**Kick-off: pneumatic hand rehabilitation glove**

People recovering from a stroke want to exercise a weak hand at home, without a therapist each time. We already sell a small pump unit. We now need the air-driven glove that goes with it. The first version is for a medium adult right hand, about 185 mm from wrist to middle fingertip. Plan for 20,000 a year.

What it must do:
- Curl each finger by at least 160 degrees in all and the thumb by 120, and straighten them again. A stroke takes two to four seconds.
- Let the user rest any digits while the others work.
- Let any one digit carry a soft 100 g ball at its tip.
- Run two half-hour sessions a day for a year, indoors, on damp skin. No hard edge may touch the skin.
- Let a service bench replace a worn air part without scrapping the glove.
- Go on and close with the other hand alone.

Limits:
- At most 250 g with its hose, and nothing over the fingers more than 28 mm above the skin.
- Anything that can be gripped and twisted survives 0.4 N m.

The pump unit is fixed. It has one outlet, which swings between +100 and -60 kPa, with relief at 130 kPa and 5 to 9 l/min of free flow. Its socket has a 7.7 mm bore and a bayonet for two opposite 2.5 mm pins, 10.5 mm over their ends and 10 mm behind the tip of the nose. The unit stands up to 0.9 m from the wrist.

Factory cost, without the pump unit, should stay under 16 euros.

We cut, sew and assemble in house. Our usual suppliers offer machining, sheet metal, castings, wire forms, plastic and rubber moulding, extrusion, printing and small electronics, besides catalogue parts.

The designer's answer:

**What a fingertip asks of the air**

The ball weighs 0.98 N. On a straight long finger it sits 89 mm beyond the first bending point, so the knuckle must give 0.087 N m. On the little finger the lever is 70 mm and the moment 0.068 N m. The same air must also pull the hand open. At four to eight seconds a cycle, an hour a day makes about 164,000 to 329,000 cycles a year.

**Push and pull from one hose**

A flat bladder sewn along each finger is the cheapest drive, but suction only flattens it and it pulls nothing. A corrugated actuator works both ways. It lengthens under pressure while the cloth below keeps its length, so the digit curls. Suction shortens it again.

It could be one long moulding per digit. That needs three lengths, so three tools with long corrugated cores, and one leak scraps a whole digit. I use short silicone bellows between hollow mounts instead: seven on the index, middle and ring fingers, six on the little finger and five on the thumb. All 32 come from one tool, which suits the cost aim.

**How far one bellows may bend**

The folds have a mean diameter of 13.3 mm, or 139 mm². At 1 bar they push with 13.9 N. Their axis lies 11.5 mm above the cloth, so each gives 0.160 N m when straight. I estimate that the folds' own stiffness takes 0.095 N m at 45 degrees and rises with the square of the bend.

One bellows at a 70 degree knuckle would need 0.23 N m for itself and would stall. So two share the knuckle at 35 degrees each, two share the middle joint at 40 and 45, and one takes the end joint at 45. That makes 200 degrees. The little finger has four bends of 45, or 180 degrees, and the thumb's five add up to 135. A finger's remaining two bellows lie on the back of the hand.

The crests are 18 mm across. The ring and little finger chains come within about 20 mm of each other, axis to axis, so a 22 mm bellows would rub. Raising the axis by 5 mm would add 0.07 N m, but the chain would stand 29.5 mm above the skin.

**Cloth as hinge and tie**

No digit has a pin or bearing. Each has one uncut strip of 2 mm faced neoprene from root to fingertip, which folds under each bellows that bends and carries the thrust. At relief pressure that is 18.1 N. The narrowest section is 17 mm less a 3.2 mm hole, which makes 1.3 N per mm of width. The strip is cut with the warp of its facing along the digit, so that it keeps its length.

A finger panel joins the strips across the knuckles and must stretch sideways when one finger curls alone. All flat cloth is cut on steel-rule dies, which are cheap and fast enough for 20,000 sets.

**Mounts that carry their own rivets**

Each PP mount is a D-shaped block, 16 mm wide, 19.5 mm high and 7.5 mm long. Each face has a ring groove round a barbed spigot. A bellows collar 1.6 mm thick is pushed into a 1.25 mm gap and seals by squeeze, without glue.

A moulded peg passes through the cloth and is hot staked in an acetal plate. Loose rivets would add 27 pieces to buy and feed for the mounts alone. Root mounts and tip caps are 14 mm long and have two pegs each, since the thrust ends there. The root pegs also pass through the hand wrap or thumb wrap. At 20,000 gloves a year, injection moulding pays for every hard plastic piece. It asks for draft, cored feet and, in the mounts, walls of about 1 to 1.5 mm.

**Choosing digits by hand**

Five solenoid valves at some 15 g each, with wiring, would take the glove past 250 g and strain the cost. A quarter-turn cock in each branch does the job. Its acetal plug is a greased 1 in 3 taper in an ABS body. With 0.1 mm of scatter on each diameter, the plug seats up to 0.6 mm high or low, which is the room it has. A 1 in 10 taper would need 2 mm.

A 14 N spring draws the taper tight. The normal force is 14 / sin 9.5° = 85 N. With a friction of 0.1 at a radius of 2.8 mm that makes 24 N mm, or 2.4 N at the handle's end. Lugs in notches stop it at open and shut.

**Air lines and closure**

A PP manifold feeds four branches at 10 mm pitch, and the thumb from its end. Tubes are stock PU, 6 x 4 mm, and the hose is 8 x 5 mm, 1.1 m long. All push onto barbs 20% larger than their bore. The hose plug carries a bought O-ring; the cock's washer is bought too. There are no cables.

The wrap and thumb wrap are loop-faced, so the hook patches on the straps and cuff can land where the hand needs them. Stretch pockets hold the fingertips.

**Building it, and changing a bellows**

All sewing comes first. Each chain is pushed together and leak tested on the bench, then its pegs go through the cloth and are staked over a heated, finger-shaped anvil. Cocks, tubes, manifold and hose follow.

To change a bellows, the bench folds the cloth by 45 degrees. This opens the gap at the axis from 11.5 to 19.4 mm, and a bellows is 16.7 mm long over its collars.

**Check against the brief**

- *Size:* the middle finger's back ends 193 mm from the wrist, for a hand of 185. The fit is to be tested.
- *Curl:* the bellows give 200, 180 and 135 degrees. On a hand, to be tested: the cloth lies about 10 mm above the joints, so a full fist asks 3.5 rad x 10 = 35 mm more length than it has. Pocket, cuff and skin must yield that.
- *Straightening:* suction gives 8.3 N, or 0.096 N m a bellows. To be tested on stiff fingers. I estimate that a bent bellows caves in at about -65 kPa, so the pump unit has little room below -60. That needs a test too, and a thicker skin than 0.5 mm if it fails.
- *Stroke time:* the air space is at most 121 cm³ and grows by 26. From -60 to +100 kPa that takes 246 cm³ of free air, or 3.0 s at 5 l/min. A pump slows under pressure, so to be tested. At 9 l/min it takes 1.6 s, and less with digits resting. That is under the two asked, so a throttle in the hose plug has to be worked out.
- *Resting digits:* to be tested. A shut cock traps its digit's air, but a curling finger stretches the web beside it and pulls on a resting neighbour. The joints of one digit cannot be driven apart.
- *Ball:* to be tested on the long fingers (0.102 N m against 0.087 at the tightest knuckle, before the weight of finger and glove) and the thumb. The little finger's knuckle has 0.065 N m at full bend. Curled as a whole, it needs about 0.047. With its outer joints held straight it needs 0.068, so its first bend stops just short of 45 degrees. That is no miss: a curl of 160 asks only 25 degrees of this bend, which leaves 0.160 - 0.029 = 0.131 N m. To be tested too, with the weight of finger and glove.
- *A year's duty, and 130 kPa:* flex life and burst pressure are to be tested.
- *Skin:* met at the plates and manifold, not at the cocks. Plate edges are rounded to 0.8 mm and the peg heads lie flush. The rounding also runs along the flat for each plate's gate, which would otherwise leave a square edge 3 mm wide. The flat is only 0.3 mm deep, so that the rounding stays clear of the peg's head. The manifold hangs over the bare wrist, so its rims are rounded to 0.5 mm in its mould. The little finger's cock reaches past the wrap's edge with square rims, which must be rounded too. The cocks' blackened steel washers can rust on damp skin and must become stainless.
- *Repair:* to be tested. Bellows, tubes and cocks are push fits that can come off, but the collars' pull-out force is unmeasured. A mount is staked for good. The bench gets a staking anvil too, which may come after release, so that it can cut the old peg and fit a new mount; to be tried on worn cloth.
- *One-handed closing:* to be tested with users.
- *Mass:* an estimated 200 g against 250, to be weighed.
- *Height over the fingers:* met, at 24.5 mm against 28: two cloths of 2 mm, 11.5 to the axis and 9 to the crest.
- *Twisting, 0.4 N m:* missed. A mount's peg, if rigidly held, would not bear it, as shown below. The cocks see about 21 MPa on the ABS at each stop, or 31 with the plug seated 0.6 mm high, which it should bear. The hose plug's pins see 9 MPa in shear, and the manifold's 7 mm run about 6. All are to be tested.
- *Pump socket and reach:* met, with a 7.5 mm nose for the 7.7 mm bore, pins as the socket asks, and 1.1 m of hose for 0.9.
- *Cost:* not costed, which must be done against the 16 euros before release. One bellows tool, moulded pegs, push fits and hand cocks serve it.

Two more weak spots remain open. Cocks, manifold and hose hang on their tubes alone, and a 10 g jolt on the 43 g hose and plug pulls with 4 N on a barb whose grip is unmeasured. A loop on the cuff must take that pull. A 10 N knock on top of a mount would put 155 MPa into the 2.4 mm neck of a rigidly held peg (211 N mm on 1.36 mm³) and break it. I rely on the cloth letting the block tip. But a hand can twist a mount with 0.4 N m, nearly twice as much. At 30 MPa in the PP that asks for 13.3 mm³, or a solid neck of 5.2 mm. With its shoulder such a peg is about 6 mm thick, and a mount's foot is 5.5 mm long inside. So thick a lump could also sink the 1 mm wall in which the collar seals. Root mounts and tip caps share the load between two pegs, which still need necks of 4.1 mm. The number, shape and coring of the pegs have to be worked out together with their plates and the holes in the cloth, and then tested.

The model that follows still has the 2.4 mm necks. Next:
1. Work out and draw the stronger pegs, the throttle, the hose's loop and the cocks' rounded rims, and change the washers. Release waits for them.
2. Run the tests named above, a change of mount on worn cloth among them, and cost the glove. Release waits for these too.

design.py (build123d, millimetres) builds the pieces and their assembly, and ends with product, the parts list, where each made piece names the folder of its shop programs. Its other words: bodies: what moves as one, the first standing still; joins: how the copies of a body hold; joints: a tree, each at 0 in the pose drawn; stops: copies that meet at the end of a range; springs: their two ends; cables: drawn only; order: each copy with the way it comes from, and how far; show: about six seconds of the product at work; stands: false if it is held, hung or bolted down; mounted: what a wall, door or bench holds; tube: a soft hose that may be pinched shut; slings: cloth or cord fast to two bodies; yearly: how many are made in a year; spec: the ratings, loads, sizes and flows of such a product; drives: what moves each axis; tools: tool points with their payload. Part 1 of 2:

FILE: design.py
"""Pneumatic hand rehabilitation glove, right hand, worn open with the fingers up.

Each digit is a chain of silicone bellows, plugged into hollow mounts that are riveted to the cloth. Air lengthens the bellows,
the cloth keeps its length, and the digit curls; suction straightens it. Five cocks choose the digits.
"""

import math
from itertools import count

from build123d import *


# Bellows
BELLOWS_D, BELLOWS_L, FOLDS = 18, 11.5, 4
CREST_ANGLE, CREST_R = 30, 0.35  # half the angle of a fold's sharp edge, and its radius
FLANK, ROOT_D, ROOT_R = 10, 10.7, 0.3  # half the angle of the V between two folds, and its bottom
SKIN, CREST_INSIDE_R = 0.5, 0.25
COLLAR_D, COLLAR_BORE, COLLAR_L = 13.3, 10.1, 2.6  # the thick end that seals in a mount

# Mounts
MOUNT_W, MOUNT_L, END_L = 16, 7.5, 14
END_R, EDGE_R = 1.5, 0.5
LIFT = 11.5  # the chain's axis above the cloth
PITCH = BELLOWS_L + MOUNT_L
WALL, DRAFT, PIN_DRAFT, LEAD_IN, PLAY, INSIDE_R = 1.3, 1, 0.6, 0.3, 0.1, 0.4
MOUNT_WALL, FOOT_ROOM_H = 1, 6.8
SOCKET_D, SPIGOT_D, SPIGOT_BORE = 13, 10.5, 8.4  # socket and spigot squeeze a collar by 13 to 22% all round
SOCKET_L, RIDGE, RIDGE_AT = (MOUNT_L - MOUNT_WALL) / 2, 0.15, 1.3  # the ridge is the spigot's barb
RIVET_D, RIVET_TIP_D, RIVET_HEAD_D, RIVET_HEAD_T, RIVET_PITCH = 3.2, 2.4, 5, 0.8, 7
END_RIVETS = (-RIVET_PITCH / 2, RIVET_PITCH / 2)  # from the middle of a tip cap or root mount
PLATE_D, PLATE_T, PLATE_RIM, GATE_FLAT = 8, 1.8, 1, 0.3
SQUEEZE, WINDOW_D = 0.4, 9  # how far a plate is drawn into the cloth, and its window in a second layer

# Cloth
CLOTH, THIN, HOOK, FILM = 2, 1.5, 1.5, 0.2
FINGER_W, ROOT_W, TIP_PROUD, ROOT_PROUD, FLARE_L = 24, 17, 5, 1.5, 11
LAP = 3  # of a web under the edge of a finger's back
TIP_L = BELLOWS_L / 2 + END_L + TIP_PROUD
POCKET_L = 58
POCKET_ROWS = ((0, 12, 0), (5, 11.8, 4), (9.5, 10.5, 11), (13, 8.2, 20), (16, 5, 31), (17, 2.5, 38))  # depth, half width, nose set back
HAND_T = 40
WEB_STRAP_W, WEB_STRAP_R, WRIST_STRAP_W, TAB_W = 28, 6, 22, 48
STRAP_PATCH = (22, 18, 4)  # length, width, corner radius
CUFF_PATCH, WRIST_PATCH = (38, 20, 4), (24, 14, 2)
LABEL_D = 12
OVERLOCK_D, STITCH_D, HEM = 1.4, 0.6, 3
TACK_D, TACK_L = 1.2, 6

# Air
TUBE_D, TUBE_BORE = 6, 4  # stock PU tube 6 x 4
HOSE_D, HOSE_BORE = 8, 5  # stock PU tube 8 x 5
TAIL_L, BARB_L, BARB = 5.5, 3.2, 1.2
NECK_D, PORT_D, OUTLET_D, INLET_D, INLET_END = 6.4, 2.1, 2.4, 3.5, -10
BARREL_D, BARREL_TOP, BARREL_FOOT, SHOULDER = 9.6, 5.8, 8.9, 5
STEM_D, STEM_CORE, TAPER, SEAT_FOOT, TAKE_UP = 7.2, 3, 1 / 3, 2.6, 0.6  # the plug may seat 0.6 high or low
STOP_H, LUG_ANGLE, QUARTER = 2.5, 30, 90
SPRING_D, SPRING_WIRE, SPRING_COILS, SPRING_FREE, SPRING_FITTED = 6.4, 0.7, 2.5, 7.8, 4.7  # 14 N; greased, the handle turns at 2 to 4 N
WASHER_D, WASHER_BORE, WASHER_T, RECESS_D = 7, 3.2, 0.5, 7.5  # ISO 7089 M3
SHANK_D, PEG_D, HEAD_D, HEAD_T = 3.8, 3, 4.8, 0.8
HUB_AT, HEAD_AT = BARREL_TOP + TAKE_UP, -(SEAT_FOOT + SPRING_FITTED + WASHER_T)
HUB_D, HUB_BORE, HUB_BLEND, HANDLE_L, HANDLE_W, HANDLE_H = 9.6, 4.6, 2, 20, 3, 4
RUN_D, RUN_L, BRANCH_PITCH = 7, 38, 10
NOSE_D, NOSE_L, GRIP_D, GRIP_L, WAIST_R, WAIST = 7.5, 14, 10, 12, 6, 1  # for a 7.7 bayonet socket on the pump unit
BAYONET_D, BAYONET_SPAN, BAYONET_AT = 2.5, 10.5, 10
RING_BORE, RING_CORD, GROOVE_D, GROOVE_W, GROOVE_AT = 5, 1.5, 5.4, 2, 3.5  # O-ring 5 x 1.5 as a static seal
HOSE_DROP, HOSE_BEND = 157, 30
COIL_R, COIL_PITCH, COIL_TURNS, COIL_LEAD = 50, 8.5, 2.75, 60  # the hose is 1.1 m long, and what is spare lies coiled

# Drive
PRESSURE_BAR, RELIEF_BAR, STROKE_S = 1.0, 1.3, 2
HANDLE_NM = 0.4  # finger and thumb forcing a handle against its stops
FOLD_AREA = math.pi / 4 * COLLAR_D ** 2  # the folds' mean diameter is that of the collar
NM_PER_BAR = 0.1 * FOLD_AREA * LIFT / 1000
FOLDS_NM_AT_45 = 0.095  # what the folds' own stiffness takes at most, at 80 Shore A; it rises with the square of the bend
PAST_STRAIGHT = 8  # how far suction can draw each bellows back, which takes up the give of pocket and cloth


def facet(x, y, z, lean=0, tilt=0, roll=0):
    """A plane on the hand, from the middle of the wrist's back: its y runs toward the fingers and its z outward."""
    return Plane(Pos(x, y, z) * Rot(Y=lean) * Rot(X=-tilt) * Rot(Z=roll) * Rot(X=90))


class Digit:
    """A chain's stations along its back, a strip of cloth that lies on the plane base. bends: the name and range of each bellows that bends, up to the tip."""

    def __init__(self, name, base, sections, bends):
        self.name, self.base, self.plane, self.bends = name, base, base.offset(CLOTH), bends
        self.bellows = [END_L + BELLOWS_L / 2 + k * PITCH for k in range(sections)]
        self.blocks = [END_L / 2, *(s + PITCH / 2 for s in self.bellows[:-1]), self.bellows[-1] + (BELLOWS_L + END_L) / 2]
        self.folds = self.bellows[-len(bends):]
        self.tip = self.folds[-1] + TIP_L
        self.rivets = [*(self.blocks[0] + s for s in END_RIVETS), *self.blocks[1:-1], *(self.blocks[-1] + s for s in END_RIVETS)]

    def at(self, along, across=0, up=0):
        return self.plane.location * Pos(across, along, up)

    def chain(self, along):
        """The place of a piece whose z is the chain's axis and whose +y is toward the cloth."""
        return self.at(along, up=LIFT) * Rot(X=-90)

    def point(self, along, across=0):
        """A point of a finger's cloth, as drawn on the back of the hand."""
        p = self.at(along, across).position
        return p.X, p.Z

    def link_at(self, along):
        """The body that the cloth goes with there."""
        passed = sum(along > fold for fold in self.folds)
        return f"{self.name} link {passed}" if passed else "hand"


# The wearer's knuckle (70) and middle joint (85) each lie under two bellows, the end joint (45) under one.
FINGER_BENDS = (("knuckle a", 35), ("knuckle b", 35), ("middle a", 40), ("middle b", 45), ("end", 45))
LITTLE_BENDS = (("knuckle a", 45), ("knuckle b", 45), ("middle", 45), ("end", 45))  # one bellows fewer; its knuckle lies between the first two
THUMB_BENDS = (("root a", 15), ("root b", 20), ("knuckle", 45), ("end a", 25), ("end b", 30))
THUMB = Digit("thumb", facet(-47, 22, 33, lean=-20, tilt=18, roll=-60), 5, THUMB_BENDS)
INDEX = Digit("index", facet(-20.5, 0, 27, lean=-7.5), 7, FINGER_BENDS)
MIDDLE = Digit("middle", facet(0.5, 0, 35, lean=2.5), 7, FINGER_BENDS)
RING = Digit("ring", facet(18, 0, 19, lean=11), 7, FINGER_BENDS)
LITTLE = Digit("little", facet(35, 0, 12, lean=19), 6, LITTLE_BENDS)
FINGERS = (INDEX, MIDDLE, RING, LITTLE)
DIGITS = (THUMB, *FINGERS)

BACK = facet(0, 0, 0)
RADIAL = facet(-29, 0, 0, lean=-12, roll=-90)
ULNAR = facet(48, 0, 7, lean=19, roll=102)
PALM = facet(0, HAND_T, 0, roll=180)
FLAP = PALM.offset(HOOK + CLOTH)
THENAR = facet(-27, HAND_T, 30, lean=24, roll=157)
WEB = facet(-44, 24, 93, lean=26, tilt=-70, roll=180)
RADIAL_R, CORNER_R, HEEL_R, THUMB_R, THENAR_R, WEB_R, WEB_PALM_R = 17, 6, 24, 10, 10, 8, 12
CUFF_Z, BAND_Z, TAB_END = -4, 24, 28
WEB_STRAP_ENDS = ((24, 3), (-12, 9))  # on the thumb's side and on the palm
WEB_STRAP_STITCH = (8, 23)  # along and across the thumb's chain
WEB_STRAP_SEAM = 30  # from the strap's end on the thumb's side
WRIST_STRAP_ROOT, WRIST_STRAP_STITCH = (41, 25), (16, 14, 3)  # its sewn end on the little finger's side of the hand, and the box of stitches
WRIST_STRAP_R, WRIST_STRAP_END, WRIST_STRAP_TOP = 12, 6, (19, 27)  # its curve at that end, how far it runs on, and its upper edge on the back
WRIST_HOOK_PLACE, WRIST_HOOK_TURN = Pos(-28, 13) * Rot(Z=-2), 50  # its hook patch on the thumb's side, and how far that curves
BLUE_FROM = 39  # where the blue cloth begins along a chain
THUMB_SPAN = (-8, 30)  # the thumb wrap's top edge, across the thumb's chain
SEAM_X, SEAM_FROM = -7, -1  # the thumb wrap's seam on the back, across and along the index chain
PALM_SEAM = ((14, 32), (2, 54))  # its other seam, which closes it round the thumb
WEBS = ((INDEX, MIDDLE, 114, 5), (MIDDLE, RING, 111, 3), (RING, LITTLE, 98, 0))  # neighbours, height of the crotch, its radius

VALVE_X, VALVE_PITCH, VALVE_LIFT, VALVE_CANT, VALVE_TILT = -18.3, 15.6, 14.1, -17, 3
VALVE_ROW = ((3, -7), (0, 0), (-2, 15), (-5, 22))  # height, lean: each cock points at its root mount's tail, so that no tube kinks
VALVES = {
    THUMB: facet(-55, 10, 10, lean=-4, tilt=12, roll=-85).location,
    **{d: facet(VALVE_X + k * VALVE_PITCH, -VALVE_LIFT, z, lean, VALVE_TILT, VALVE_CANT).location for k, (d, (z, lean)) in enumerate(zip(FINGERS, VALVE_ROW))},
}
MANIFOLD = facet(1, -VALVE_LIFT - 1, -39, lean=7).location
BRANCHES = [(k - (len(FINGERS) - 1) / 2) * BRANCH_PITCH for k in range(len(FINGERS))]
THUMB_LOOP_WAY, HOSE_WAY = [(-49, -1, -24)], [(47, -LIFT, -53), (70, -LIFT, -HOSE_DROP)]
COIL_H = COIL_TURNS * COIL_PITCH
COIL = Pos(HOSE_WAY[-1]) * Pos(-COIL_R, HOSE_BEND, -HOSE_BEND)  # the middle of its top turn
HOSE_PLUG = COIL * Rot(Z=360 * COIL_TURNS) * Pos(COIL_R, COIL_LEAD, -COIL_H) * Rot(X=90) * Rot(Z=90)
HAND = Pos(Z=HOSE_DROP + HOSE_BEND + COIL_H + GRIP_D / 2)


class Drape:
    """Cloth that lies under a row of planes and rolls from each to the next. A radius under 0 is a hollow roll. Its pattern is drawn in the plane numbered base."""

    def __init__(self, planes, radii, thickness, base=0):
        self.thickness, self.base, self.place = thickness, base, planes[base].location
        self.rolls, flat = [], [Location()]
        for a, b, radius in zip(planes, planes[1:], radii):
            sense = math.copysign(1, radius)
            along, angle = a.z_dir.cross(b.z_dir).normalized() * sense, a.z_dir.get_angle(b.z_dir) * sense
            onward = along.cross(a.z_dir)
            centre = a.origin - a.z_dir * radius
            centre += onward * (((b.origin - centre).dot(b.z_dir) - radius) / onward.dot(b.z_dir))
            length = math.radians(angle) * (radius - thickness / 2)
            self.rolls.append((flat[-1] * Plane(centre, along, onward).location, angle, radius, length))
            flat.append(flat[-1] * Pos(onward * length + centre) * Location((0, 0, 0), along, -angle) * Pos(-centre))
        home = (flat[base] * self.place).inverse()
        self.rolls = [(Plane(home * start), *rest) for start, *rest in self.rolls]
        self.to_flat = [home * f * p.location for f, p in zip(flat, planes)]
        self.to_worn = [self.place.inverse() * p.location * f.inverse() for f, p in zip(self.to_flat, planes)]

    def point(self, plane, x, y, radius=0):
        """A corner of the pattern, given in one of the planes."""
        p = (self.to_flat[plane] * Pos(x, y)).position
        return p.X, p.Y, radius

    def at(self, point):
        """Where a point of the pattern lies on the hand, with its z outward."""
        for to_worn, (start, angle, _, length) in zip(self.to_worn, self.rolls):
            past = max(start.to_local_coords(point).Z, 0)
            if past < length:
                return self.place * to_worn * start.location * Rot(X=angle * past / length) * Pos(Z=-past) * start.location.inverse() * Pos(point)
        return self.place * self.to_worn[-1] * Pos(point)

    def tangent(self, roll, turn):
        """The plane that touches the cloth so many degrees into one of its rolls."""
        start, angle, radius, length = self.rolls[roll]
        return Plane(self.at(start.from_local_coords((0, radius, length * turn / angle))))

    def worn(self, pattern):
        """The solids that the flat pattern gives as it lies on the hand."""
        rest, solids = pattern.face(), []
        for k, (start, angle, radius, length) in enumerate(self.rolls):
            flap = max(split(rest, start).faces(), key=lambda f: f.area)
            solids.append(self.to_worn[k] * Solid.extrude((rest - flap).face(), (0, 0, -self.thickness)))
            ribs, steps = [], math.ceil(abs(angle) / 15)
            for i in range(steps + 1):
                station = start.offset(length * i / steps)
                rest = split(flap, station).face() if i else flap
                edge = [v.X for v in map(station.to_local_coords, map(Vector, rest.vertices())) if abs(v.Z) < 1e-5]
                turned = self.to_worn[k] * start.location * Rot(X=angle * i / steps)
                rib = [(min(edge), radius), (max(edge), radius), (max(edge), radius - self.thickness), (min(edge), radius - self.thickness)]
                ribs.append(turned * Wire.make_polygon(rib))
            solids.append(Solid.make_loft(ribs))
        return [*solids, self.to_worn[-1] * Solid.extrude(rest, (0, 0, -self.thickness))]


WRAP = Drape((FLAP, ULNAR, BACK, RADIAL, PALM), (HEEL_R, CORNER_R, RADIAL_R, RADIAL_R), CLOTH, base=2)
THUMB_WRAP = Drape((BACK, THUMB.base, THENAR, PALM), (THUMB_R, THUMB_R, -THENAR_R), CLOTH, base=1)
WEB_STRAP = Drape((THUMB.base.offset(THIN), WEB, FLAP.offset(HOOK + THIN)), (WEB_R, WEB_PALM_R), THIN)
HEEL = Plane(WRAP.at(Vector(WRAP.point(1, *WRIST_STRAP_ROOT)[:2])))
# On the back of the wrist the strap is pressed into the wrap's pile, under the roots of two finger backs
WRIST_STRAP = Drape(
    (HEEL.offset(THIN), ULNAR.offset(THIN), BACK.offset(THIN / 2), RADIAL.offset(HOOK + THIN), PALM.offset(THIN)),
    (WRIST_STRAP_R, CORNER_R + THIN, RADIAL_R + THIN, RADIAL_R + THIN), THIN, base=2,
)
WRIST_HOOK = Drape((RADIAL.offset(HOOK), WRIST_STRAP.tangent(3, WRIST_HOOK_TURN).offset(-THIN)), (RADIAL_R,), HOOK)
CUFF_HOOK = PALM.location * Pos(-9, 23, HOOK) * Rot(Z=90)
STRAP_HOOK = FLAP.location * Pos(-10, 15, HOOK) * Rot(Z=68)
WEB_STRAP_ROOT = THUMB.at(*WEB_STRAP_STITCH, -CLOTH) * Rot(Z=85)
LABEL = FLAP.location * Pos(15, 19, FILM)


def outline(*corners):
    """A face through corners (x, y) or (x, y, radius)."""
    face = Face(Wire.make_polygon([c[:2] for c in corners]))
    for x, y, radius in (c for c in corners if len(c) > 2 and c[2]):
        face = face.fillet_2d(radius, [face.vertices().sort_by_distance((x, y, 0))[0]])
    return face if face.normal_at().Z > 0 else -face


def along_at(digit, side, z):
    """How far along a finger the edge of its cloth crosses height z."""
    (_, z0), (_, z1) = (digit.point(s, side * FINGER_W / 2) for s in (0, 1))
    return (z - z0) / (z1 - z0)


def punched(blank, pegs=(), plates=()):
    """A pattern with holes for the mounts' pegs, and windows in which their plates lie sunk."""
    with BuildSketch() as pattern:
        add(blank)
        for d, points in ((RIVET_D, pegs), (WINDOW_D, plates)):
            for point in points:
                with Locations(point):
                    Circle(d / 2, mode=Mode.SUBTRACT)
    return pattern.sketch


def panel_foot():
    """The seam between the black wrap and the blue finger panel, from the thumb side."""
    return [INDEX.point(BLUE_FROM, SEAM_X), MIDDLE.point(BLUE_FROM), RING.point(BLUE_FROM), LITTLE.point(BLUE_FROM, -FINGER_W / 2), LITTLE.point(BLUE_FROM, FINGER_W / 2)]


def flat_wrap():
    p = WRAP.point
    with BuildSketch() as pattern:
        add(outline(
            p(0, TAB_END, CUFF_Z, TAB_W / 2 - 1), p(1, 22, -6, 60), p(2, 15, CUFF_Z - 4, 60), p(3, -20, CUFF_Z, 60),
            p(4, -24, CUFF_Z, 10), p(4, -24, 44, 12), *(p(4, *end) for end in PALM_SEAM[::-1]), p(3, -20, BAND_Z - 0.5, 20),
            p(2, -14, BAND_Z - 2.5, 1), p(2, -14, BAND_Z + 1, 1), INDEX.point(SEAM_FROM, SEAM_X),
            *panel_foot(), p(1, 22, BLUE_FROM, 30), p(0, -30, 50, 30), p(0, TAB_END, CUFF_Z + TAB_W, TAB_W / 2 - 2),
        ))
    return punched(pattern.sketch, [d.point(s) for d in FINGERS for s in d.rivets[:2]], [d.point(d.blocks[1]) for d in FINGERS])


def flat_thumb_wrap():
    p = THUMB_WRAP.point
    with BuildSketch() as pattern:
        add(outline(
            p(0, *INDEX.point(SEAM_FROM, SEAM_X)), p(1, 13, -6, 10), p(1, -8, -3, 20), *(p(3, *end) for end in PALM_SEAM), p(2, 20, 17, 20),
            *(p(1, x, BLUE_FROM) for x in THUMB_SPAN), p(0, *INDEX.point(BLUE_FROM, SEAM_X)),
        ))
    return punched(pattern.sketch, [(0, s) for s in THUMB.rivets[:2]], [(0, THUMB.blocks[1])])


def flat_thumb_panel():
    """The blue cloth between the thumb's back and the web strap."""
    top, inner = BLUE_FROM + FLARE_L, THUMB_SPAN[1]
    with BuildSketch() as pattern:
        add(outline((ROOT_W / 2 - LAP, BLUE_FROM), (inner, BLUE_FROM), (inner, top - 3, 3), (FINGER_W / 2 - LAP, top)))
    return pattern.sketch


def crotch(left, right, top, radius):
    """The corners of the cloth's edge between two fingers."""
    sides = []
    for d, side in ((left, 1), (right, -1)):
        level, edge, under = along_at(d, side, top), side * FINGER_W / 2, side * (FINGER_W / 2 - LAP)
        horn = min(level + radius + LAP, d.tip - POCKET_L - EDGE_R)  # a lap ends short of the pocket
        sides.append([d.point(d.folds[0], under), d.point(horn, under), d.point(horn, edge), (*d.point(level, edge), radius)])
    return sides[0] + sides[1][::-1]


def flat_finger_panel():
    """One flat cloth over the knuckles and on between the fingers. It stretches across the hand, so one finger can curl without the next."""
    half = FINGER_W / 2
    with BuildSketch() as pattern:
        add(outline(*panel_foot()[::-1], INDEX.point(INDEX.folds[0], -half), *(corner for web in WEBS for corner in crotch(*web)), LITTLE.point(LITTLE.folds[0], half)))
    return punched(pattern.sketch, plates=[d.point(d.blocks[2]) for d in FINGERS])


def flat_back(digit):
    """One uncut strip from under the root mount to the fingertip: it is every hinge of the digit, and bears the bellows' thrust."""
    right = [(ROOT_W / 2, -ROOT_PROUD, END_R), (ROOT_W / 2, BLUE_FROM), (FINGER_W / 2, BLUE_FROM + FLARE_L), (FINGER_W / 2, digit.tip, FINGER_W / 2 - EDGE_R)]
    with BuildSketch() as pattern:
        add(outline(*right, *((-x, *rest) for x, *rest in right[::-1])))
    return punched(pattern.sketch, [(0, s) for s in digit.rivets])


def web_strap_ends():
    return [Vector(WEB_STRAP.point(plane, *end)[:2]) for plane, end in zip((0, 2), WEB_STRAP_ENDS)]


def flat_web_strap():
    root, tip = web_strap_ends()
    along = (tip - root).normalized() * WEB_STRAP_W / 2
    across, corners = along.cross(Vector(0, 0, 1)), ((root - along * 0.75, WEB_STRAP_R), (tip + along, WEB_STRAP_W / 2 - 1))
    with BuildSketch() as pattern:
        add(outline(*((*tuple(end + across * side)[:2], radius) for side in (1, -1) for end, radius in corners[::side])))
    return pattern.sketch


def flat_wrist_strap():
    """It is sewn on at the little finger's side, crosses the back of the wrist, and is drawn tight and hooked on under the thumb."""
    p, low, half, (x, top) = WRIST_STRAP.point, 1, WRIST_STRAP_W / 2, WRIST_STRAP_TOP
    with BuildSketch() as pattern:
        add(outline(
            p(0, WRIST_STRAP_END, -half, half - 1), p(0, WRIST_STRAP_END, half, half - 1), p(2, x, top, 40), p(3, -20, low + WRIST_STRAP_W + 1, 40),
            p(4, 2, low + WRIST_STRAP_W + 8, half - 1), p(4, 2, low + 8, half - 1), p(3, -20, low + 1, 40), p(2, x, top - WRIST_STRAP_W, 40),
        ))
    return punched(pattern.sketch, [RING.point(RING.rivets[0]), *map(LITTLE.point, LITTLE.rivets[:2])])


def flat_wrist_patch():
    with BuildSketch() as pattern:
        with Locations(WRIST_HOOK_PLACE):
            RectangleRounded(*WRIST_PATCH)
    return pattern.sketch


def flat_patch(sizes):
    with BuildSketch() as pattern:
        RectangleRounded(*sizes)
    return pattern.sketch


def flat_label():
    with BuildSketch() as pattern:
        Circle(LABEL_D / 2)
    return pattern.sketch


def cut_flat(pattern, thickness):
    with BuildPart() as cloth:
        extrude(pattern, amount=thickness, dir=(0, 0, -1))
    return cloth.part


def cut_and_draped(pattern, drape):
    solids = drape.worn(pattern)
    with BuildPart() as cloth:
        add(solids)
    return cloth.part


def make_wrap():
    return cut_and_draped(flat_wrap(), WRAP)


def make_thumb_wrap():
    return cut_and_draped(flat_thumb_wrap(), THUMB_WRAP)


def make_web_strap():
    return cut_and_draped(flat_web_strap(), WEB_STRAP)


def make_wrist_strap():
    return cut_and_draped(flat_wrist_strap(), WRIST_STRAP)


def make_wrist_patch():
    return cut_and_draped(flat_wrist_patch(), WRIST_HOOK)


def make_thumb_panel():
    return cut_flat(flat_thumb_panel(), CLOTH)


def make_finger_panel():
    return cut_flat(flat_finger_panel(), CLOTH)


def make_finger_back():
    return cut_flat(flat_back(MIDDLE), CLOTH)


def make_finger_back_little():
    return cut_flat(flat_back(LITTLE), CLOTH)


def make_finger_back_thumb():
    return cut_flat(flat_back(THUMB), CLOTH)


def make_strap_patch():
    return cut_flat(flat_patch(STRAP_PATCH), HOOK)


def make_cuff_patch():
    return cut_flat(flat_patch(CUFF_PATCH), HOOK)


def make_label():
    return cut_flat(flat_label(), FILM)


def fingertip(inset):
    """The pad of a finger, nose at y = 0, running on past the pocket's mouth; inset: how far under the pocket's outside."""
    depth = POCKET_ROWS[-1][0]
    with BuildPart() as pad:
        for z, half, nose in POCKET_ROWS:
            side = inset * (1 - 0.6 * (z / depth) ** 3)
            length = POCKET_L + 2 * FINGER_W - nose - side
            with BuildSketch(Plane.XY.offset(z * (1 - inset / depth))):
                with Locations((0, -nose - side - length / 2)):
                    SlotOverall(length, 2 * (half - side), rotation=90)
        loft()
    return pad.part


def make_pocket():
    outside, inside = fingertip(0), fingertip(THIN)
    with BuildPart() as pocket:
        add(outside)
        add(inside, mode=Mode.SUBTRACT)
        split(bisect_by=Plane.XZ.offset(POCKET_L), keep=Keep.BOTTOM)
    return pocket.part


def bellows_form(inside=False, beyond=0):
    """The solid within the bellows' skin, or the room inside it, whose bore runs on by beyond."""
    sine, slope = math.sin(math.radians(FLANK)), math.tan(math.radians(FLANK))
    step, end = BELLOWS_L / FOLDS / 2, BELLOWS_L / 2 + COLLAR_L + beyond
    root_r = ROOT_R + SKIN * inside
    root = ROOT_D / 2 + ROOT_R - root_r / sine  # root and peak: where the flanks would meet
    peak = root + step / slope
    if inside:
        crest = [(peak, 0, CREST_INSIDE_R)]
    else:
        edge = math.radians(CREST_ANGLE)
        tip = BELLOWS_D / 2 - CREST_R + CREST_R / math.sin(edge)
        heel = (tip * math.tan(edge) - peak * slope) / (math.tan(edge) - slope)
        crest = [(heel, (heel - peak) * slope, EDGE_R), (tip, 0, CREST_R), (heel, (peak - heel) * slope, EDGE_R)]
    half = [(r, k * step + z, radius) for k in range(FOLDS + 1) for r, z, radius in (crest if (FOLDS - k) % 2 else [(root, 0, root_r)])]
    bore, collar = COLLAR_BORE / 2, COLLAR_D / 2
    if inside:
        half[-1:] = [(bore, BELLOWS_L / 2 - (bore - root) * slope, root_r), (bore, end, 0)]
    else:
        half += [(collar, BELLOWS_L / 2 + (collar - root) * slope, CREST_R), (collar, end, EDGE_R)]
    half.append((0, end, 0))
    with BuildPart() as form:
        with BuildSketch(Plane.XZ):
            add(outline(*((r, -z, radius) for r, z, radius in half[:0:-1]), *half))
        revolve(axis=Axis.Z)
    return form.part


def make_bellows():
    """Four sharp V folds between two collars. One moulding serves every gap of every digit, and a worn one is changed by itself."""
    outside, inside = bellows_form(), bellows_form(inside=True, beyond=1)
    with BuildPart() as bellows:
        add(outside)
        add(inside, mode=Mode.SUBTRACT)
    return bellows.part


def d_section():
    """A mount seen along the chain: round over the bellows, flat on the cloth."""
    with BuildSketch() as section:
        Circle(MOUNT_W / 2)
        Rectangle(MOUNT_W, LIFT, align=(Align.CENTER, Align.MIN))
    return section.sketch


def lean_in(length):
    """What a pin or wall of that length loses a side by its draft."""
    return length * math.tan(math.radians(PIN_DRAFT))


def core_pin(mouth, d, length):
    """A tapered bore, d wide at the plane mouth and running inward from it."""
    return Solid.make_cone(d / 2, d / 2 - lean_in(length), length, mouth.reverse())


def foot_room(length):
    """What is cored out of a mount's foot from the cloth's side, up to the wall of its air way."""
    with BuildPart() as room:
        with BuildSketch(Plane.XZ.offset(-LIFT)):
            RectangleRounded(MOUNT_W - 2 * MOUNT_WALL, length - 2 * MOUNT_WALL, INSIDE_R)
        extrude(amount=FOOT_ROOM_H, taper=PIN_DRAFT)
        Cylinder(SOCKET_D / 2 + MOUNT_WALL, length, mode=Mode.SUBTRACT)
    return room.part


def socket(face, depth):
    """The ring groove for a collar, round a barbed spigot, in the face at that z. Where it runs on as a coring, four ribs stop the collar."""
    inner, outer, floor, coring = SPIGOT_D / 2, SOCKET_D / 2, face - depth, depth - SOCKET_L
    spigot = [(inner - LEAD_IN - PLAY, face), (inner, face - RIDGE_AT), (inner - RIDGE, face - RIDGE_AT - RIDGE), (inner, face - SOCKET_L + LEAD_IN)]
    with BuildPart() as groove:
        with BuildSketch(Plane.XZ):
            Polygon(*spigot, (inner + lean_in(coring + LEAD_IN), floor), (outer - lean_in(depth), floor), (outer, face - LEAD_IN), (outer + LEAD_IN, face), align=None)
        revolve(axis=Axis.Z)
        if coring:
            with BuildSketch(Plane.XY.offset(floor)), PolarLocations(outer, 4, start_angle=45):
                Rectangle(inner, MOUNT_WALL)
            extrude(amount=coring, taper=PIN_DRAFT, mode=Mode.SUBTRACT)
    return groove.part


def rivet(layers, staked):
    """A peg along z, from the air way's wall through the foot at z = 0 and so many layers of cloth. Its shoulder sets the squeeze, and its end is hot staked in the plate."""
    root, shoulder, tip = (SOCKET_D + MOUNT_WALL) / 2 - LIFT, layers * CLOTH - SQUEEZE, RIVET_TIP_D / 2
    seat = shoulder + PLATE_T - RIVET_HEAD_T
    end = seat + RIVET_HEAD_T * (1 if staked else (RIVET_HEAD_D / RIVET_TIP_D) ** 2)
    head = [(tip, seat), (RIVET_HEAD_D / 2, seat), (RIVET_HEAD_D / 2, end)] if staked else [(tip, end - LEAD_IN), (tip - LEAD_IN, end)]
    with BuildPart() as peg:
        with BuildSketch(Plane.XZ):
            Polygon((0, root), (RIVET_D / 2 + lean_in(-root), root), (RIVET_D / 2 - lean_in(shoulder), shoulder), (tip, shoulder), *head, (0, end), align=None)
        revolve(axis=Axis.Z)
    return peg.part


def mount_block(length, pegs, layers, staked, end_r=EDGE_R):
    """The outside of a mount, its cored foot, and its pegs on a rib."""
    outside, room, peg = d_section(), foot_room(length), rivet(layers, staked)
    with BuildPart() as block:
        extrude(outside, amount=length / 2, taper=DRAFT, both=True)
        for end, radius in ((0, end_r), (-1, EDGE_R)):
            fillet(block.edges().group_by(Axis.Z)[end].sort_by(Axis.Y)[:-1], radius)
        add(room, mode=Mode.SUBTRACT)
        with BuildSketch(Plane.ZX.offset((SOCKET_D + MOUNT_WALL) / 2)):
            Rectangle(length - MOUNT_WALL, MOUNT_WALL)
        extrude(amount=LIFT - (SOCKET_D + MOUNT_WALL) / 2 - LEAD_IN, taper=PIN_DRAFT)
        with Locations([Pos(0, LIFT, s) * Rot(X=-90) for s in pegs]):
            add(peg)
    return block.part


def make_mount(staked=True):
    """It couples two bellows: the air passes through its two spigots."""
    block, groove = mount_block(MOUNT_L, (0,), 1, staked), socket(MOUNT_L / 2, SOCKET_L)
    bore = core_pin(Plane.XY.offset(MOUNT_L / 2), SPIGOT_BORE, MOUNT_L / 2)
    with BuildPart() as mount:
        add(block)
        with Locations(Rot(), Rot(Y=180)):
            add([groove, bore], mode=Mode.SUBTRACT)
    return mount.part


def make_tip_cap(staked=True, layers=1):
    """One spigot, whose bore is blind."""
    block, groove = mount_block(END_L, END_RIVETS, layers, staked, END_R), socket(END_L / 2, END_L - END_R)
    with BuildPart() as cap:
        add(block)
        add(groove, mode=Mode.SUBTRACT)
        add(core_pin(Plane.XY.offset(END_L / 2), SPIGOT_BORE, END_L - END_R), mode=Mode.SUBTRACT)
    return cap.part


def root_bore():
    """The bore of a root mount's tail, as (mouth, diameter, length)."""
    return Plane.YX.offset(END_L / 2 + TAIL_L), OUTLET_D, TAIL_L + END_R


def make_root_mount(staked=True):
    """The same with a tail for the feed tube. Its rivets pass through the wrap as well, which takes the chain's thrust."""
    cap, nipple = make_tip_cap(staked, layers=2), tail(NECK_D, WALL, TUBE_BORE)
    with BuildPart() as root:
        add(cap)
        with Locations(Plane.YX.offset(END_L / 2 - WALL)):
            add(nipple)
        add(core_pin(*root_bore()), mode=Mode.SUBTRACT)
    return root.part


def rivet_plate(pegs):
    """The washer of a mount's rivets, with its face on the cloth at z = 0. Toward the skin it is rounded, also along the flat that sinks its gate, and the heads lie flush."""
    with BuildPart() as plate:
        with BuildSketch():
            if len(pegs) > 1:
                SlotCenterToCenter(RIVET_PITCH, PLATE_D, rotation=90)
            else:
                Circle(PLATE_D / 2)
        extrude(amount=PLATE_T)
        split(bisect_by=Plane.ZX.offset(pegs[-1] + PLATE_D / 2 - GATE_FLAT), keep=Keep.BOTTOM)
        fillet(plate.edges().filter_by(Axis.Z).group_by(Axis.Y)[-1], END_R)
        fillet(plate.edges().group_by(Axis.Z)[-1], PLATE_T - PLATE_RIM)
        fillet(plate.edges().group_by(Axis.Z)[0], LEAD_IN)
        with Locations([(0, s, PLATE_T) for s in pegs]):
            CounterBoreHole(RIVET_TIP_D / 2 + PLAY, RIVET_HEAD_D / 2 + PLAY, RIVET_HEAD_T)
    return plate.part


def make_foot_plate():
    return rivet_plate((0,))


def make_end_plate():
    return rivet_plate(END_RIVETS)


def tail(neck_d, shoulder, bore, rim=0):
    """A hose tail along z for a tube of that bore: a neck from the origin, a shoulder, and one barb. rim: the radius of the shoulder's edge."""
    end, barb = shoulder + TAIL_L, shoulder + TAIL_L - BARB_L
    with BuildPart() as nipple:
        with BuildSketch(Plane.XZ):
            add(outline((0, 0), (neck_d / 2, 0), (neck_d / 2, shoulder, rim), (bore / 2 + PLAY, shoulder), (bore / 2 + PLAY, barb), (BARB * bore / 2, barb), (bore / 2 - PLAY / 2, end), (0, end)))
        revolve(axis=Axis.Z)
    return nipple.part


def sector(start, angle, inner, outer):
    with BuildSketch() as ring:
        with BuildLine():
            arcs = [CenterArc((0, 0), r, start, angle) for r in (inner, outer)]
            for end in (0, 1):
                Line(arcs[0] @ end, arcs[1] @ end)
        make_face()
    return ring.sketch


def taper_r(z):
    """The radius of the greased taper in which a plug seals."""
    return (STEM_D - TAPER * (BARREL_TOP - z)) / 2


def valve_seat_cone():
    return Pos(Z=-SEAT_FOOT) * Solid.make_cone(taper_r(-SEAT_FOOT), taper_r(BARREL_TOP), SEAT_FOOT + BARREL_TOP)


def make_valve_body():
    nipple = tail(NECK_D, SHOULDER, TUBE_BORE)
    notches = [sector(at - LUG_ANGLE / 2, QUARTER + LUG_ANGLE, STEM_D / 4, BARREL_D) for at in (0, 180)]
    with BuildPart() as body:
        for height in (BARREL_TOP, -BARREL_FOOT):
            with BuildSketch():
                Circle(BARREL_D / 2)
            extrude(amount=height, taper=PIN_DRAFT)
        for notch in notches:
            extrude(Pos(Z=BARREL_TOP) * notch, amount=STOP_H, dir=(0, 0, -1), mode=Mode.SUBTRACT)
        with Locations(Rot(X=90), Rot(X=-90)):
            add(nipple)
        add(valve_seat_cone(), mode=Mode.SUBTRACT)
        add(core_pin(Plane.YX.offset(BARREL_FOOT), RECESS_D, BARREL_FOOT - SEAT_FOOT), mode=Mode.SUBTRACT)
        with Locations(Plane.XZ):
            Hole(PORT_D / 2)
    return body.part


def make_valve_plug(staked=True):
    """A spring in the barrel's foot bears on a washer, over which the plug's peg is staked: it draws the taper tight and holds the setting."""
    heel, shoulder, peg = -SEAT_FOOT - TAKE_UP, HEAD_AT + WASHER_T, PEG_D / 2
    head, length = (HEAD_D / 2, HEAD_T) if staked else (peg, HEAD_T * (HEAD_D / PEG_D) ** 2)
    lugs = [sector(at - LUG_ANGLE / 2, LUG_ANGLE, STEM_D / 4, HUB_D / 2 - PLAY) for at in (0, 180)]
    with BuildPart() as plug:
        with BuildSketch(Plane.XY.offset(HUB_AT)):
            Circle(HUB_D / 2)
        extrude(amount=HANDLE_H, taper=DRAFT)
        with BuildSketch(Plane.XY.offset(HUB_AT)):
            SlotOverall(HANDLE_L, HANDLE_W, rotation=90)
        extrude(amount=HANDLE_H, taper=DRAFT)
        fillet([e for e in plug.edges() if e.bounding_box().size.Z > HANDLE_H / 2 and abs(e.center().Y) < HUB_D / 2 and abs(e.center().X) < HANDLE_W], HUB_BLEND)
        fillet(plug.edges().group_by(Axis.Z)[-1], EDGE_R)
        with BuildSketch(Plane.XZ):
            end = (0, HEAD_AT - length), (head, HEAD_AT - length), *([(head, HEAD_AT), (peg, HEAD_AT)] if staked else []), (peg, shoulder)
            shank = (SHANK_D / 2, shoulder), (SHANK_D / 2 + lean_in(heel - shoulder), heel)
            Polygon((0, HUB_AT), *end, *shank, *((taper_r(z), z) for z in (heel, HUB_AT)), align=None)
        revolve(axis=Axis.Z)
        for lug in lugs:
            extrude(Pos(Z=HUB_AT) * lug, amount=STOP_H, dir=(0, 0, -1))
        with Locations((0, 0, HUB_AT + HANDLE_H)):
            CounterBoreHole(STEM_CORE / 2, HUB_BORE / 2, HANDLE_H - WALL, HUB_AT + HANDLE_H - PORT_D)
        with Locations(Plane.XZ):
            Hole(PORT_D / 2)
    return plug.part


def annulus(d, bore, height):
    with BuildPart() as ring:
        with BuildSketch():
            Circle(d / 2)
            Circle(bore / 2, mode=Mode.SUBTRACT)
        extrude(amount=height)
    return ring.part


def make_valve_spring():
    return annulus(SPRING_D, SPRING_D - 2 * SPRING_WIRE, SPRING_FITTED)


def make_washer():
    return annulus(WASHER_D, WASHER_BORE, WASHER_T)


def manifold_bores():
    """Each bore of the manifold as (mouth, diameter, length): inlet, thumb outlet, and the four branches."""
    reach, branch = RUN_L / 2 + TAIL_L, SHOULDER + TAIL_L
    ends = [(Plane((side * reach, 0, 0), z_dir=(side, 0, 0)), d, reach - side * INLET_END) for side, d in ((1, INLET_D), (-1, OUTLET_D))]
    return ends + [(Plane((x, branch, 0), z_dir=(0, 1, 0)), OUTLET_D, branch) for x in BRANCHES]


def make_manifold():
    inlet, outlet, branch = (tail(*sizes, EDGE_R) for sizes in ((RUN_D, RUN_L / 2, HOSE_BORE), (RUN_D, RUN_L / 2, TUBE_BORE), (NECK_D, SHOULDER, TUBE_BORE)))
    with BuildPart() as manifold:
        add(inlet, rotation=(0, 90, 0))
        add(outlet, rotation=(0, -90, 0))
        with Locations([Pos(X=x) * Rot(X=-90) for x in BRANCHES]):
            add(branch)
        for bore in manifold_bores():
            add(core_pin(*bore), mode=Mode.SUBTRACT)
    return manifold.part


def make_hose_plug():
    nipple = tail(GRIP_D, GRIP_L, HOSE_BORE)
    with BuildPart() as plug:
        with Locations((0, 0, -GRIP_L)):
            add(nipple)
            Cylinder(NOSE_D / 2, NOSE_L, align=(Align.CENTER, Align.CENTER, Align.MAX))
        chamfer(plug.edges().group_by(Axis.Z)[0], 2 * LEAD_IN)
        with Locations((0, 0, BAYONET_AT - GRIP_L - NOSE_L)):
            Cylinder(BAYONET_D / 2, BAYONET_SPAN, rotation=(90, 0, 0))
        with BuildSketch(Plane.XZ):
            with Locations((GROOVE_D / 2, GROOVE_AT - GRIP_L - NOSE_L)):
                Rectangle(GRIP_D, GROOVE_W, align=(Align.MIN, Align.CENTER))
            with Locations((GRIP_D / 2 + WAIST_R - WAIST, -GRIP_L / 2)):
                Circle(WAIST_R)
        revolve(axis=Axis.Z, mode=Mode.SUBTRACT)
        for mouth, length in ((Plane.XY.offset(TAIL_L), TAIL_L + GRIP_L / 2), (Plane.YX.offset(GRIP_L + NOSE_L), NOSE_L + GRIP_L / 2)):
            add(core_pin(mouth, INLET_D, length), mode=Mode.SUBTRACT)
    return plug.part


def make_o_ring():
    with BuildPart() as ring:
        Torus((RING_BORE + RING_CORD) / 2, RING_CORD / 2)
    return ring.part


def tube(start, end, through=(), d=TUBE_D, bore=TUBE_BORE):
    """A soft tube between two seats, each a place whose z points into the tube; it runs straight over both."""
    a, b = Plane(start), Plane(end)
    with BuildPart() as hose:
        with BuildLine() as path:
            first, last = (Line(p.origin, p.origin + p.z_dir * TAIL_L) for p in (a, b))
            if through:
                Spline(first @ 1, *through, last @ 1, tangents=(a.z_dir, -b.z_dir))
            else:
                pull = (last @ 1 - first @ 1).length / 3
                Bezier(first @ 1, first @ 1 + a.z_dir * pull, last @ 1 + b.z_dir * pull, last @ 1)
        with BuildSketch(a):
            Circle(d / 2)
            Circle(bore / 2, mode=Mode.SUBTRACT)
        sweep(path=path.wire())
    return hose.part


def valve_seat(digit, way):
    return VALVES[digit] * Pos(Y=way * SHOULDER) * Rot(X=-90 * way)


def feed_tube(digit):
    """From a valve up onto the tail of its root mount."""
    return tube(valve_seat(digit, 1), digit.chain(0) * Rot(X=180))


def branch_tube(digit):
    return tube(MANIFOLD * Pos(BRANCHES[FINGERS.index(digit)], SHOULDER) * Rot(X=-90), valve_seat(digit, -1))


def make_thumb_loop():
    return tube(MANIFOLD * Pos(X=-RUN_L / 2) * Rot(Y=-90), valve_seat(THUMB, -1), THUMB_LOOP_WAY)


def make_hose():
    """It hangs from the manifold, bends onto its coil, and leaves this for the plug."""
    seat, plug = Plane(MANIFOLD * Pos(X=RUN_L / 2) * Rot(Y=90)), Plane(HOSE_PLUG)
    with BuildPart() as hose:
        with BuildLine() as path:
            first, last = (Line(p.origin, p.origin + p.z_dir * TAIL_L) for p in (seat, plug))
            coil = Spline([(COIL * Rot(Z=30 * k) * Pos(COIL_R, 0, -COIL_PITCH * k / 12)).position for k in range(round(12 * COIL_TURNS) + 1)])
            drop = Spline(first @ 1, *HOSE_WAY, tangents=(seat.z_dir, (0, 0, -1)))
            Spline(drop @ 1, coil @ 0, tangents=(drop % 1, coil % 0))
            Spline(coil @ 1, last @ 1, tangents=(coil % 1, -plug.z_dir))
        with BuildSketch(seat):
            Circle(HOSE_D / 2)
            Circle(HOSE_BORE / 2, mode=Mode.SUBTRACT)
        sweep(path=path.wire())
    return hose.part

if __name__ == "__main__":
    bellows, mount, root, cap, plate = make_bellows(), make_mount(), make_root_mount(), make_tip_cap(), make_foot_plate()
    back, pocket, end_plate = make_finger_back(), make_pocket(), make_end_plate()
    valve, plug, spring, washer = make_valve_body(), make_valve_plug(), make_valve_spring(), make_washer()
    assembly = Compound(children=[
        HAND * WRAP.place * make_wrap(),  # Wrap-1
        HAND * THUMB_WRAP.place * make_thumb_wrap(),  # Thumb wrap-1
        HAND * THUMB.base.location * make_thumb_panel(),  # Thumb panel-1
        HAND * BACK.location * make_finger_panel(),  # Finger panel-1
        HAND * THUMB.at(0) * make_finger_back_thumb(),  # Finger back thumb-1
        *[HAND * d.at(0) * back for d in (INDEX, MIDDLE, RING)],  # Finger back
        HAND * LITTLE.at(0) * make_finger_back_little(),  # Finger back little-1
        *[HAND * d.at(d.tip, up=-CLOTH) * Rot(Y=180) * pocket for d in DIGITS],  # Pocket
        HAND * WEB_STRAP.place * make_web_strap(),  # Web strap-1
        HAND * WRIST_STRAP.place * make_wrist_strap(),  # Wrist strap-1
        HAND * WRIST_HOOK.place * make_wrist_patch(),  # Wrist patch-1
        HAND * STRAP_HOOK * make_strap_patch(),  # Strap patch-1
        HAND * CUFF_HOOK * make_cuff_patch(),  # Cuff patch-1
        HAND * LABEL * make_label(),  # Label-1
        *[HAND * d.chain(d.blocks[0]) * root for d in DIGITS],  # Root mount
        *[HAND * d.chain(s) * bellows for d in DIGITS for s in d.bellows],  # Bellows
        *[HAND * d.chain(s) * mount for d in DIGITS for s in d.blocks[1:-1]],  # Mount
        *[HAND * d.chain(d.blocks[-1]) * Rot(Y=180) * cap for d in DIGITS],  # Tip cap
        *[HAND * d.at(s, up=SQUEEZE - CLOTH) * Rot(Y=180) * plate for d in DIGITS for s in d.blocks[1:-1]],  # Foot plate
        *[HAND * d.at(d.blocks[end], up=SQUEEZE - layers * CLOTH) * Rot(Y=180) * end_plate for d in DIGITS for end, layers in ((0, 2), (-1, 1))],  # End plate
        *[HAND * VALVES[d] * valve for d in DIGITS],  # Valve body
        *[HAND * VALVES[d] * plug for d in DIGITS],  # Valve plug
        *[HAND * VALVES[d] * Pos(Z=HEAD_AT) * washer for d in DIGITS],  # Washer
        *[HAND * VALVES[d] * Pos(Z=HEAD_AT + WASHER_T) * spring for d in DIGITS],  # Valve spring
        HAND * MANIFOLD * make_manifold(),  # Manifold-1
        HAND * feed_tube(THUMB),  # Thumb feed tube-1
        HAND * feed_tube(INDEX),  # Index feed tube-1
        HAND * feed_tube(MIDDLE),  # Middle feed tube-1
        HAND * feed_tube(RING),  # Ring feed tube-1
        HAND * feed_tube(LITTLE),  # Little feed tube-1
        HAND * make_thumb_loop(),  # Thumb branch tube-1
        HAND * branch_tube(INDEX),  # Index branch tube-1
        HAND * branch_tube(MIDDLE),  # Middle branch tube-1
        HAND * branch_tube(RING),  # Ring branch tube-1
        HAND * branch_tube(LITTLE),  # Little branch tube-1
        HAND * make_hose(),  # Hose-1
        HAND * HOSE_PLUG * make_hose_plug(),  # Hose plug-1
        HAND * HOSE_PLUG * Pos(Z=GROOVE_AT - GRIP_L - NOSE_L) * make_o_ring(),  # O-ring-1
    ])


def made(names, material, finish, **more):
    return {name: {"folder": name.lower().replace(" ", "_"), "material": material, "finish": finish, **more} for name in names}


def copies(piece, how_many):
    """The names of a piece's copies on each digit."""
    serial = count(1)
    return {d: [f"{piece}-{next(serial)}" for _ in range(how_many(d))] for d in DIGITS}


def spot(place):
    return [round(v, 3) for v in (HAND * place).position]


def way(direction):
    return [round(v, 5) for v in direction]


def torque(bar, angle):
    """What one bellows has left for the finger at the end of its stroke, N m."""
    return round(bar * NM_PER_BAR - FOLDS_NM_AT_45 * (angle / 45) ** 2, 3)


def put(names, direction, travel=30):
    return {"put": [names] if isinstance(names, str) else names, "from": way(direction), "travel": travel}


bellows_of, mounts_of = copies("Bellows", lambda d: len(d.bellows)), copies("Mount", lambda d: len(d.bellows) - 1)
plates_of, ends_of = copies("Foot plate", lambda d: len(d.bellows) - 1), copies("End plate", lambda d: 2)
back_of = {THUMB: "Finger back thumb-1", INDEX: "Finger back-1", MIDDLE: "Finger back-2", RING: "Finger back-3", LITTLE: "Finger back little-1"}
links_of = {d: [f"{d.name} link {k + 1}" for k in range(len(d.bends))] for d in DIGITS}
bodies = {"hand": ["Wrap-1"]}
joins, joints, drives, slings, springs, stops, tools, flows = [], [], [], [], [], [], [], []
sew_backs, fit_chains, sew_pockets, fit_valves = [], [], [], []

for n, d in enumerate(DIGITS, 1):
    blocks, cloth = [f"Root mount-{n}", *mounts_of[d], f"Tip cap-{n}"], back_of[d]
    plates = [ends_of[d][0], *plates_of[d], ends_of[d][1]]
    pocket, body, plug, washer, spring = (f"{piece}-{n}" for piece in ("Pocket", "Valve body", "Valve plug", "Washer", "Valve spring"))
    feed, branch = f"{d.name.title()} feed tube-1", f"{d.name.title()} branch tube-1"
    panels = ("Thumb wrap-1", "Thumb panel-1") if d is THUMB else ("Wrap-1", "Finger panel-1")
    links, still, valve = links_of[d], len(d.bellows) - len(d.bends), Plane(VALVES[d])

    # Each bend is a fold of the digit's back, about its outer facing, driven by the bellows over it; the back is the side of the actuator that keeps its length.
    # A finger's first two bellows lie on the back of the hand and stand still, and the wearer's own spreading of fingers and thumb has no joint
    for k, ((bend, angle), link, before) in enumerate(zip(d.bends, links, ["hand", *links])):
        name, bellows, far = f"{d.name} {bend}", bellows_of[d][still + k], blocks[still + k + 1]
        bodies[link] = [far, plates[still + k + 1]]
        bodies[before].append(bellows)
        joints.append({"name": name, "type": "hinge", "on": before, "moves": link, "at": spot(d.at(d.folds[k])), "axis": way(-d.plane.x_dir), "range": [-PAST_STRAIGHT, angle], "flexes": bellows})
        drives.append({"joint": name, "by": [bellows, far], "rated": torque(PRESSURE_BAR, angle), "peak": torque(RELIEF_BAR, angle), "speed": round(angle / STROKE_S)})

    # The back is threaded on the pegs and shut in between each mount and its plate. Its pocket is sewn to it from the mouth to the tip.
    bodies[links[-1]].append(pocket)
    slings += [[cloth, "hand", links[-1]], [pocket, d.link_at(d.tip - POCKET_L), links[-1]]]
    joins += [[piece, cloth, "sew"] for piece in (*panels, pocket)]
    joins += [[block, plate, "stake"] for block, plate in zip(blocks, plates)]
    joins += [[block, bellows, "press"] for k, bellows in enumerate(bellows_of[d]) for block in blocks[k:k + 2]]  # a collar is wetted with alcohol and pushed over its barb; dry, it grips with some 50 N, and the folds pull with 9
    tools.append({"on": blocks[-1], "at": spot(d.at(d.tip - FINGER_W / 2)), "payload_kg": 0.1})

    bodies[f"{d.name} plug"] = [plug, washer, spring]
    joints.append({"name": f"{d.name} valve", "type": "hinge", "on": "hand", "moves": f"{d.name} plug", "at": spot(VALVES[d]), "axis": way(valve.z_dir), "range": [0, QUARTER], "holds_by": [plug, body]})
    springs.append({"copy": spring, "from": ["hand", spot(VALVES[d] * Pos(Z=-SEAT_FOOT))], "to": [f"{d.name} plug", spot(VALVES[d] * Pos(Z=HEAD_AT + WASHER_T))]})
    stops += [{"joint": f"{d.name} valve", "at": angle, "between": [plug, body]} for angle in (0, QUARTER)]
    joins += [[plug, washer, "stake"], [feed, blocks[0], "press"], [feed, body, "press"], [branch, body, "press"], [branch, "Manifold-1", "press"]]  # the tubes are pushed over barbs
    flows.append({"of": "air", "bar": PRESSURE_BAR, "in": spot(HOSE_PLUG * Pos(Z=1 - GRIP_L - NOSE_L)), "out": spot(d.chain(d.bellows[-1])), "open": {f"{d.name} valve": 0}, "shut": {f"{d.name} valve": QUARTER}, "bore": 2})

    # The chain is pushed together and leak tested on the bench. Its plates lie on a heated, finger-shaped anvil that goes into the pocket and stakes the pegs.
    sew_backs.append(put(cloth, d.plane.z_dir))
    sew_pockets.append(put(pocket, -d.plane.z_dir))
    fit_chains += [
        {"group": f"{d.name} chain", "steps": [{"put": blocks[:1]}, *(put(piece, d.plane.y_dir, 15) for pair in zip(bellows_of[d], blocks[1:]) for piece in pair)]},
        put(f"@{d.name} chain", d.plane.z_dir), put(plates[:-3], -d.plane.z_dir, 8),
        {"put": plates[-3:], "path": [way(-d.plane.z_dir * 5), way(-d.plane.y_dir * POCKET_L)]},
    ]
    fit_valves += [
        {"group": f"{d.name} cock", "steps": [{"put": [body]}, put(plug, valve.z_dir, 20), put(spring, -valve.z_dir, 8), put(washer, -valve.z_dir, 8)]},
        put(feed, -d.plane.y_dir), put(f"@{d.name} cock", -valve.y_dir), put(branch, -valve.y_dir),
    ]


def overlock(d):
    """The seam round a digit's edge, from the middle of the web or the back of the hand on one side to that on the other."""
    half, sunk = (FINGER_W + OVERLOCK_D) / 2, OVERLOCK_D / 2 - CLOTH

    def edge(x):
        start, run = BLUE_FROM + FLARE_L, []
        for left, right, top, _ in (web for web in WEBS if d is web[0 if x > 0 else 1]):
            a, b = (f.point(along_at(f, side, top), side * half)[0] for f, side in ((left, 1), (right, -1)))
            start, run = along_at(d, x, top) + (b - a) / 2, [["hand", spot(BACK.location * Pos((a + b) / 2, top - OVERLOCK_D / 2, OVERLOCK_D / 2)), way(BACK.x_dir)]]
        stations = [start, *(s for s in d.blocks[1:-1] if s > start + MOUNT_L), d.tip - FINGER_W / 2]
        return run + [[d.link_at(s), spot(d.at(s, x * half, sunk)), way(-x * d.plane.y_dir)] for s in stations]

    nose = [d.link_at(d.tip), spot(d.at(d.tip + OVERLOCK_D / 2, up=sunk)), way(d.plane.x_dir)]
    return {"d": OVERLOCK_D, "finish": "#3f74c8 thread", "through": [*edge(-1), nose, *edge(1)[::-1]]}


def stitching(place, run, colour="#1c2a78", d=STITCH_D):
    """A row of stitches on the face at place, or on a drape. run: its points, each with its direction."""
    at = place.at if isinstance(place, Drape) else lambda point: place * Pos(point)
    pairs = [(at(Vector(a, b, d / 2)), at(Vector(a + u * PLAY, b + v * PLAY, d / 2))) for a, b, u, v in run]
    return {"d": d, "finish": f"{colour} thread", "through": [["hand", spot(here), way((ahead.position - here.position).normalized())] for here, ahead in pairs]}


def box_stitch(place, sizes=STRAP_PATCH, middle=Location()):
    """The stitching round a hook patch or a strap's root."""
    length, width, r = sizes
    x, y, plane = length / 2, width / 2, Plane(middle)
    run = [(0, -y, 1, 0), (x - r, -y, 1, 0), (x, r - y, 0, 1), (x, y - r, 0, 1), (x - r, y, -1, 0), (0, y, -1, 0)]
    run += [(-a, -b, -u, -v) for a, b, u, v in run[1:]]
    return stitching(place, [flat_step(plane.from_local_coords((a, b)), plane.x_dir * u + plane.y_dir * v) for a, b, u, v in run])


def flat_step(point, direction):
    return point.X, point.Y, direction.X, direction.Y


def bar_tack(place, sizes=STRAP_PATCH, middle=Location()):
    """Where a box of stitches is locked, at the end of its strap."""
    plane = Plane(middle)
    return stitching(place, [flat_step(plane.from_local_coords((-sizes[0] / 2, side * TACK_L / 2)), plane.y_dir) for side in (-1, 1)], "#101848", TACK_D)


def hem(drape, pattern, start, end):
    """The stitching inside the edge of the black cloth, the short way from one point of its pattern to another."""
    line = pattern.face().outer_wire().offset_2d(-HEM)
    a, b = (line.param_at_point(line.closest_points(p[:2])[0]) for p in (start, end))
    share = (b - a + 0.5) % 1 - 0.5
    steps = math.ceil(abs(share) * line.length / (2 * HEM))
    along = [(a + share * k / steps) % 1 for k in range(steps + 1)]
    return stitching(drape, [flat_step(line @ t, line % t * math.copysign(1, share)) for t in along], "#2a2a2e")


def web_strap_seam():
    """The row that sews the web strap down where it leaves the back of the hand."""
    root, tip = web_strap_ends()
    along = (tip - root).normalized()
    across = along.cross(Vector(0, 0, 1))
    return stitching(WEB_STRAP, [flat_step(root + along * WEB_STRAP_SEAM + across * side * (WEB_STRAP_W / 2 - STITCH_D), across) for side in (-1, 1)])


def curl(share, *digits):
    return {f"{d.name} {bend}": round(share * angle) for d in digits for bend, angle in d.bends}


def turn(angle, *digits):
    return {f"{d.name} valve": angle for d in digits}


product = {
    "name": "Pneumatic hand rehabilitation glove",
    "yearly": 20000,
    "pieces": {
        **made(["Wrap", "Thumb wrap"], "fabric", "#141416 fabric"),  # loop-faced neoprene laminate
        **made(["Strap patch", "Cuff patch", "Wrist patch"], "fabric", "#141416 fabric"),  # nylon hook tape
        **made(["Thumb panel", "Finger panel", "Finger back", "Finger back little", "Finger back thumb"], "fabric", "#4549b8 fabric"),  # foamed neoprene between two facings
        **made(["Pocket"], "fabric", "#4549b8 fabric"),  # stretch knit
        **made(["Web strap", "Wrist strap"], "fabric", "#2f45a8 fabric"),
        **made(["Label"], "PET", "white plastic"),
        **made(["Root mount", "Mount", "Tip cap"], "PP", "#2c47d8 plastic", set=True),
        **made(["Foot plate", "End plate"], "acetal (POM)", "#2c47d8 plastic"),
        **made(["Bellows"], "silicone", "black rubber"),  # 80 Shore A, high tear strength, elongation at break 350% or more
        **made(["Valve body"], "ABS", "black plastic"),
        **made(["Manifold"], "PP", "black plastic"),
        **made(["Valve spring"], "stainless steel 304", "stainless steel"),
        **made(["Valve plug"], "acetal (POM)", "white plastic", set=True),
        **made(["Hose plug"], "acetal (POM)", "white plastic"),
        **{f"{d.name.title()} {run} tube": {"bought": "soft PU tube 6 x 4, cut to length", "material": "TPU", "finish": "black rubber", "tube": TUBE_D} for d in DIGITS for run in ("feed", "branch")},
        "Hose": {"bought": "soft PU tube 8 x 5, cut to 1.1 m", "material": "TPU", "finish": "black rubber", "tube": HOSE_D},
        "O-ring": {"bought": "ORING 5x1.5"},
        "Washer": {"bought": "ISO7089 M3", "finish": "blackened steel"},
    },
    "bodies": bodies,
    "joins": [
        *joins,
        *(["Wrap-1", piece, "sew"] for piece in ("Thumb wrap-1", "Finger panel-1", "Wrist strap-1", "Cuff patch-1")),
        *(["Thumb wrap-1", piece, "sew"] for piece in ("Thumb panel-1", "Web strap-1")),
        ["Wrist strap-1", "Wrist patch-1", "sew"], ["Web strap-1", "Strap patch-1", "sew"], ["Wrap-1", "Label-1", "glue"],
        ["Hose-1", "Manifold-1", "press"], ["Hose-1", "Hose plug-1", "press"],
    ],
    # Supply: air alone, from -0.6 to +1.0 bar with relief at 1.3, 5 to 9 l/min. It runs from the plug through the hose, the
    # manifold and one cock a digit to the bellows. Pump, reversing valve, board and stop key are in the controller's own case,
    # which is left out; the glove has no electrics.
    "cables": [
        *map(overlock, DIGITS),
        *(sew(place * Pos(Z=THIN)) for place in (STRAP_HOOK, WEB_STRAP_ROOT) for sew in (box_stitch, bar_tack)),
        *(sew(WRIST_STRAP, WRIST_STRAP_STITCH, WRIST_STRAP.to_flat[0] * Pos(X=WRIST_STRAP_END - HEM - WRIST_STRAP_STITCH[0] / 2) * Rot(Z=180)) for sew in (box_stitch, bar_tack)),
        *(sew(WRIST_STRAP, WRIST_PATCH, WRIST_STRAP.to_flat[3] * WRIST_HOOK_PLACE) for sew in (box_stitch, bar_tack)),
        web_strap_seam(),
        hem(WRAP, flat_wrap(), WRAP.point(0, 0, CUFF_Z + TAB_W), WRAP.point(2, 0, CUFF_Z)),
        hem(WRAP, flat_wrap(), WRAP.point(2, 0, CUFF_Z), WRAP.point(4, 0, CUFF_Z)),
        hem(THUMB_WRAP, flat_thumb_wrap(), THUMB_WRAP.point(1, -FINGER_W / 2 - HEM, BLUE_FROM - HEM), THUMB_WRAP.point(3, *PALM_SEAM[1])),
    ],
    "joints": joints,
    "stops": stops,
    "springs": springs,
    "slings": slings,
    "drives": drives,
    "tools": tools,
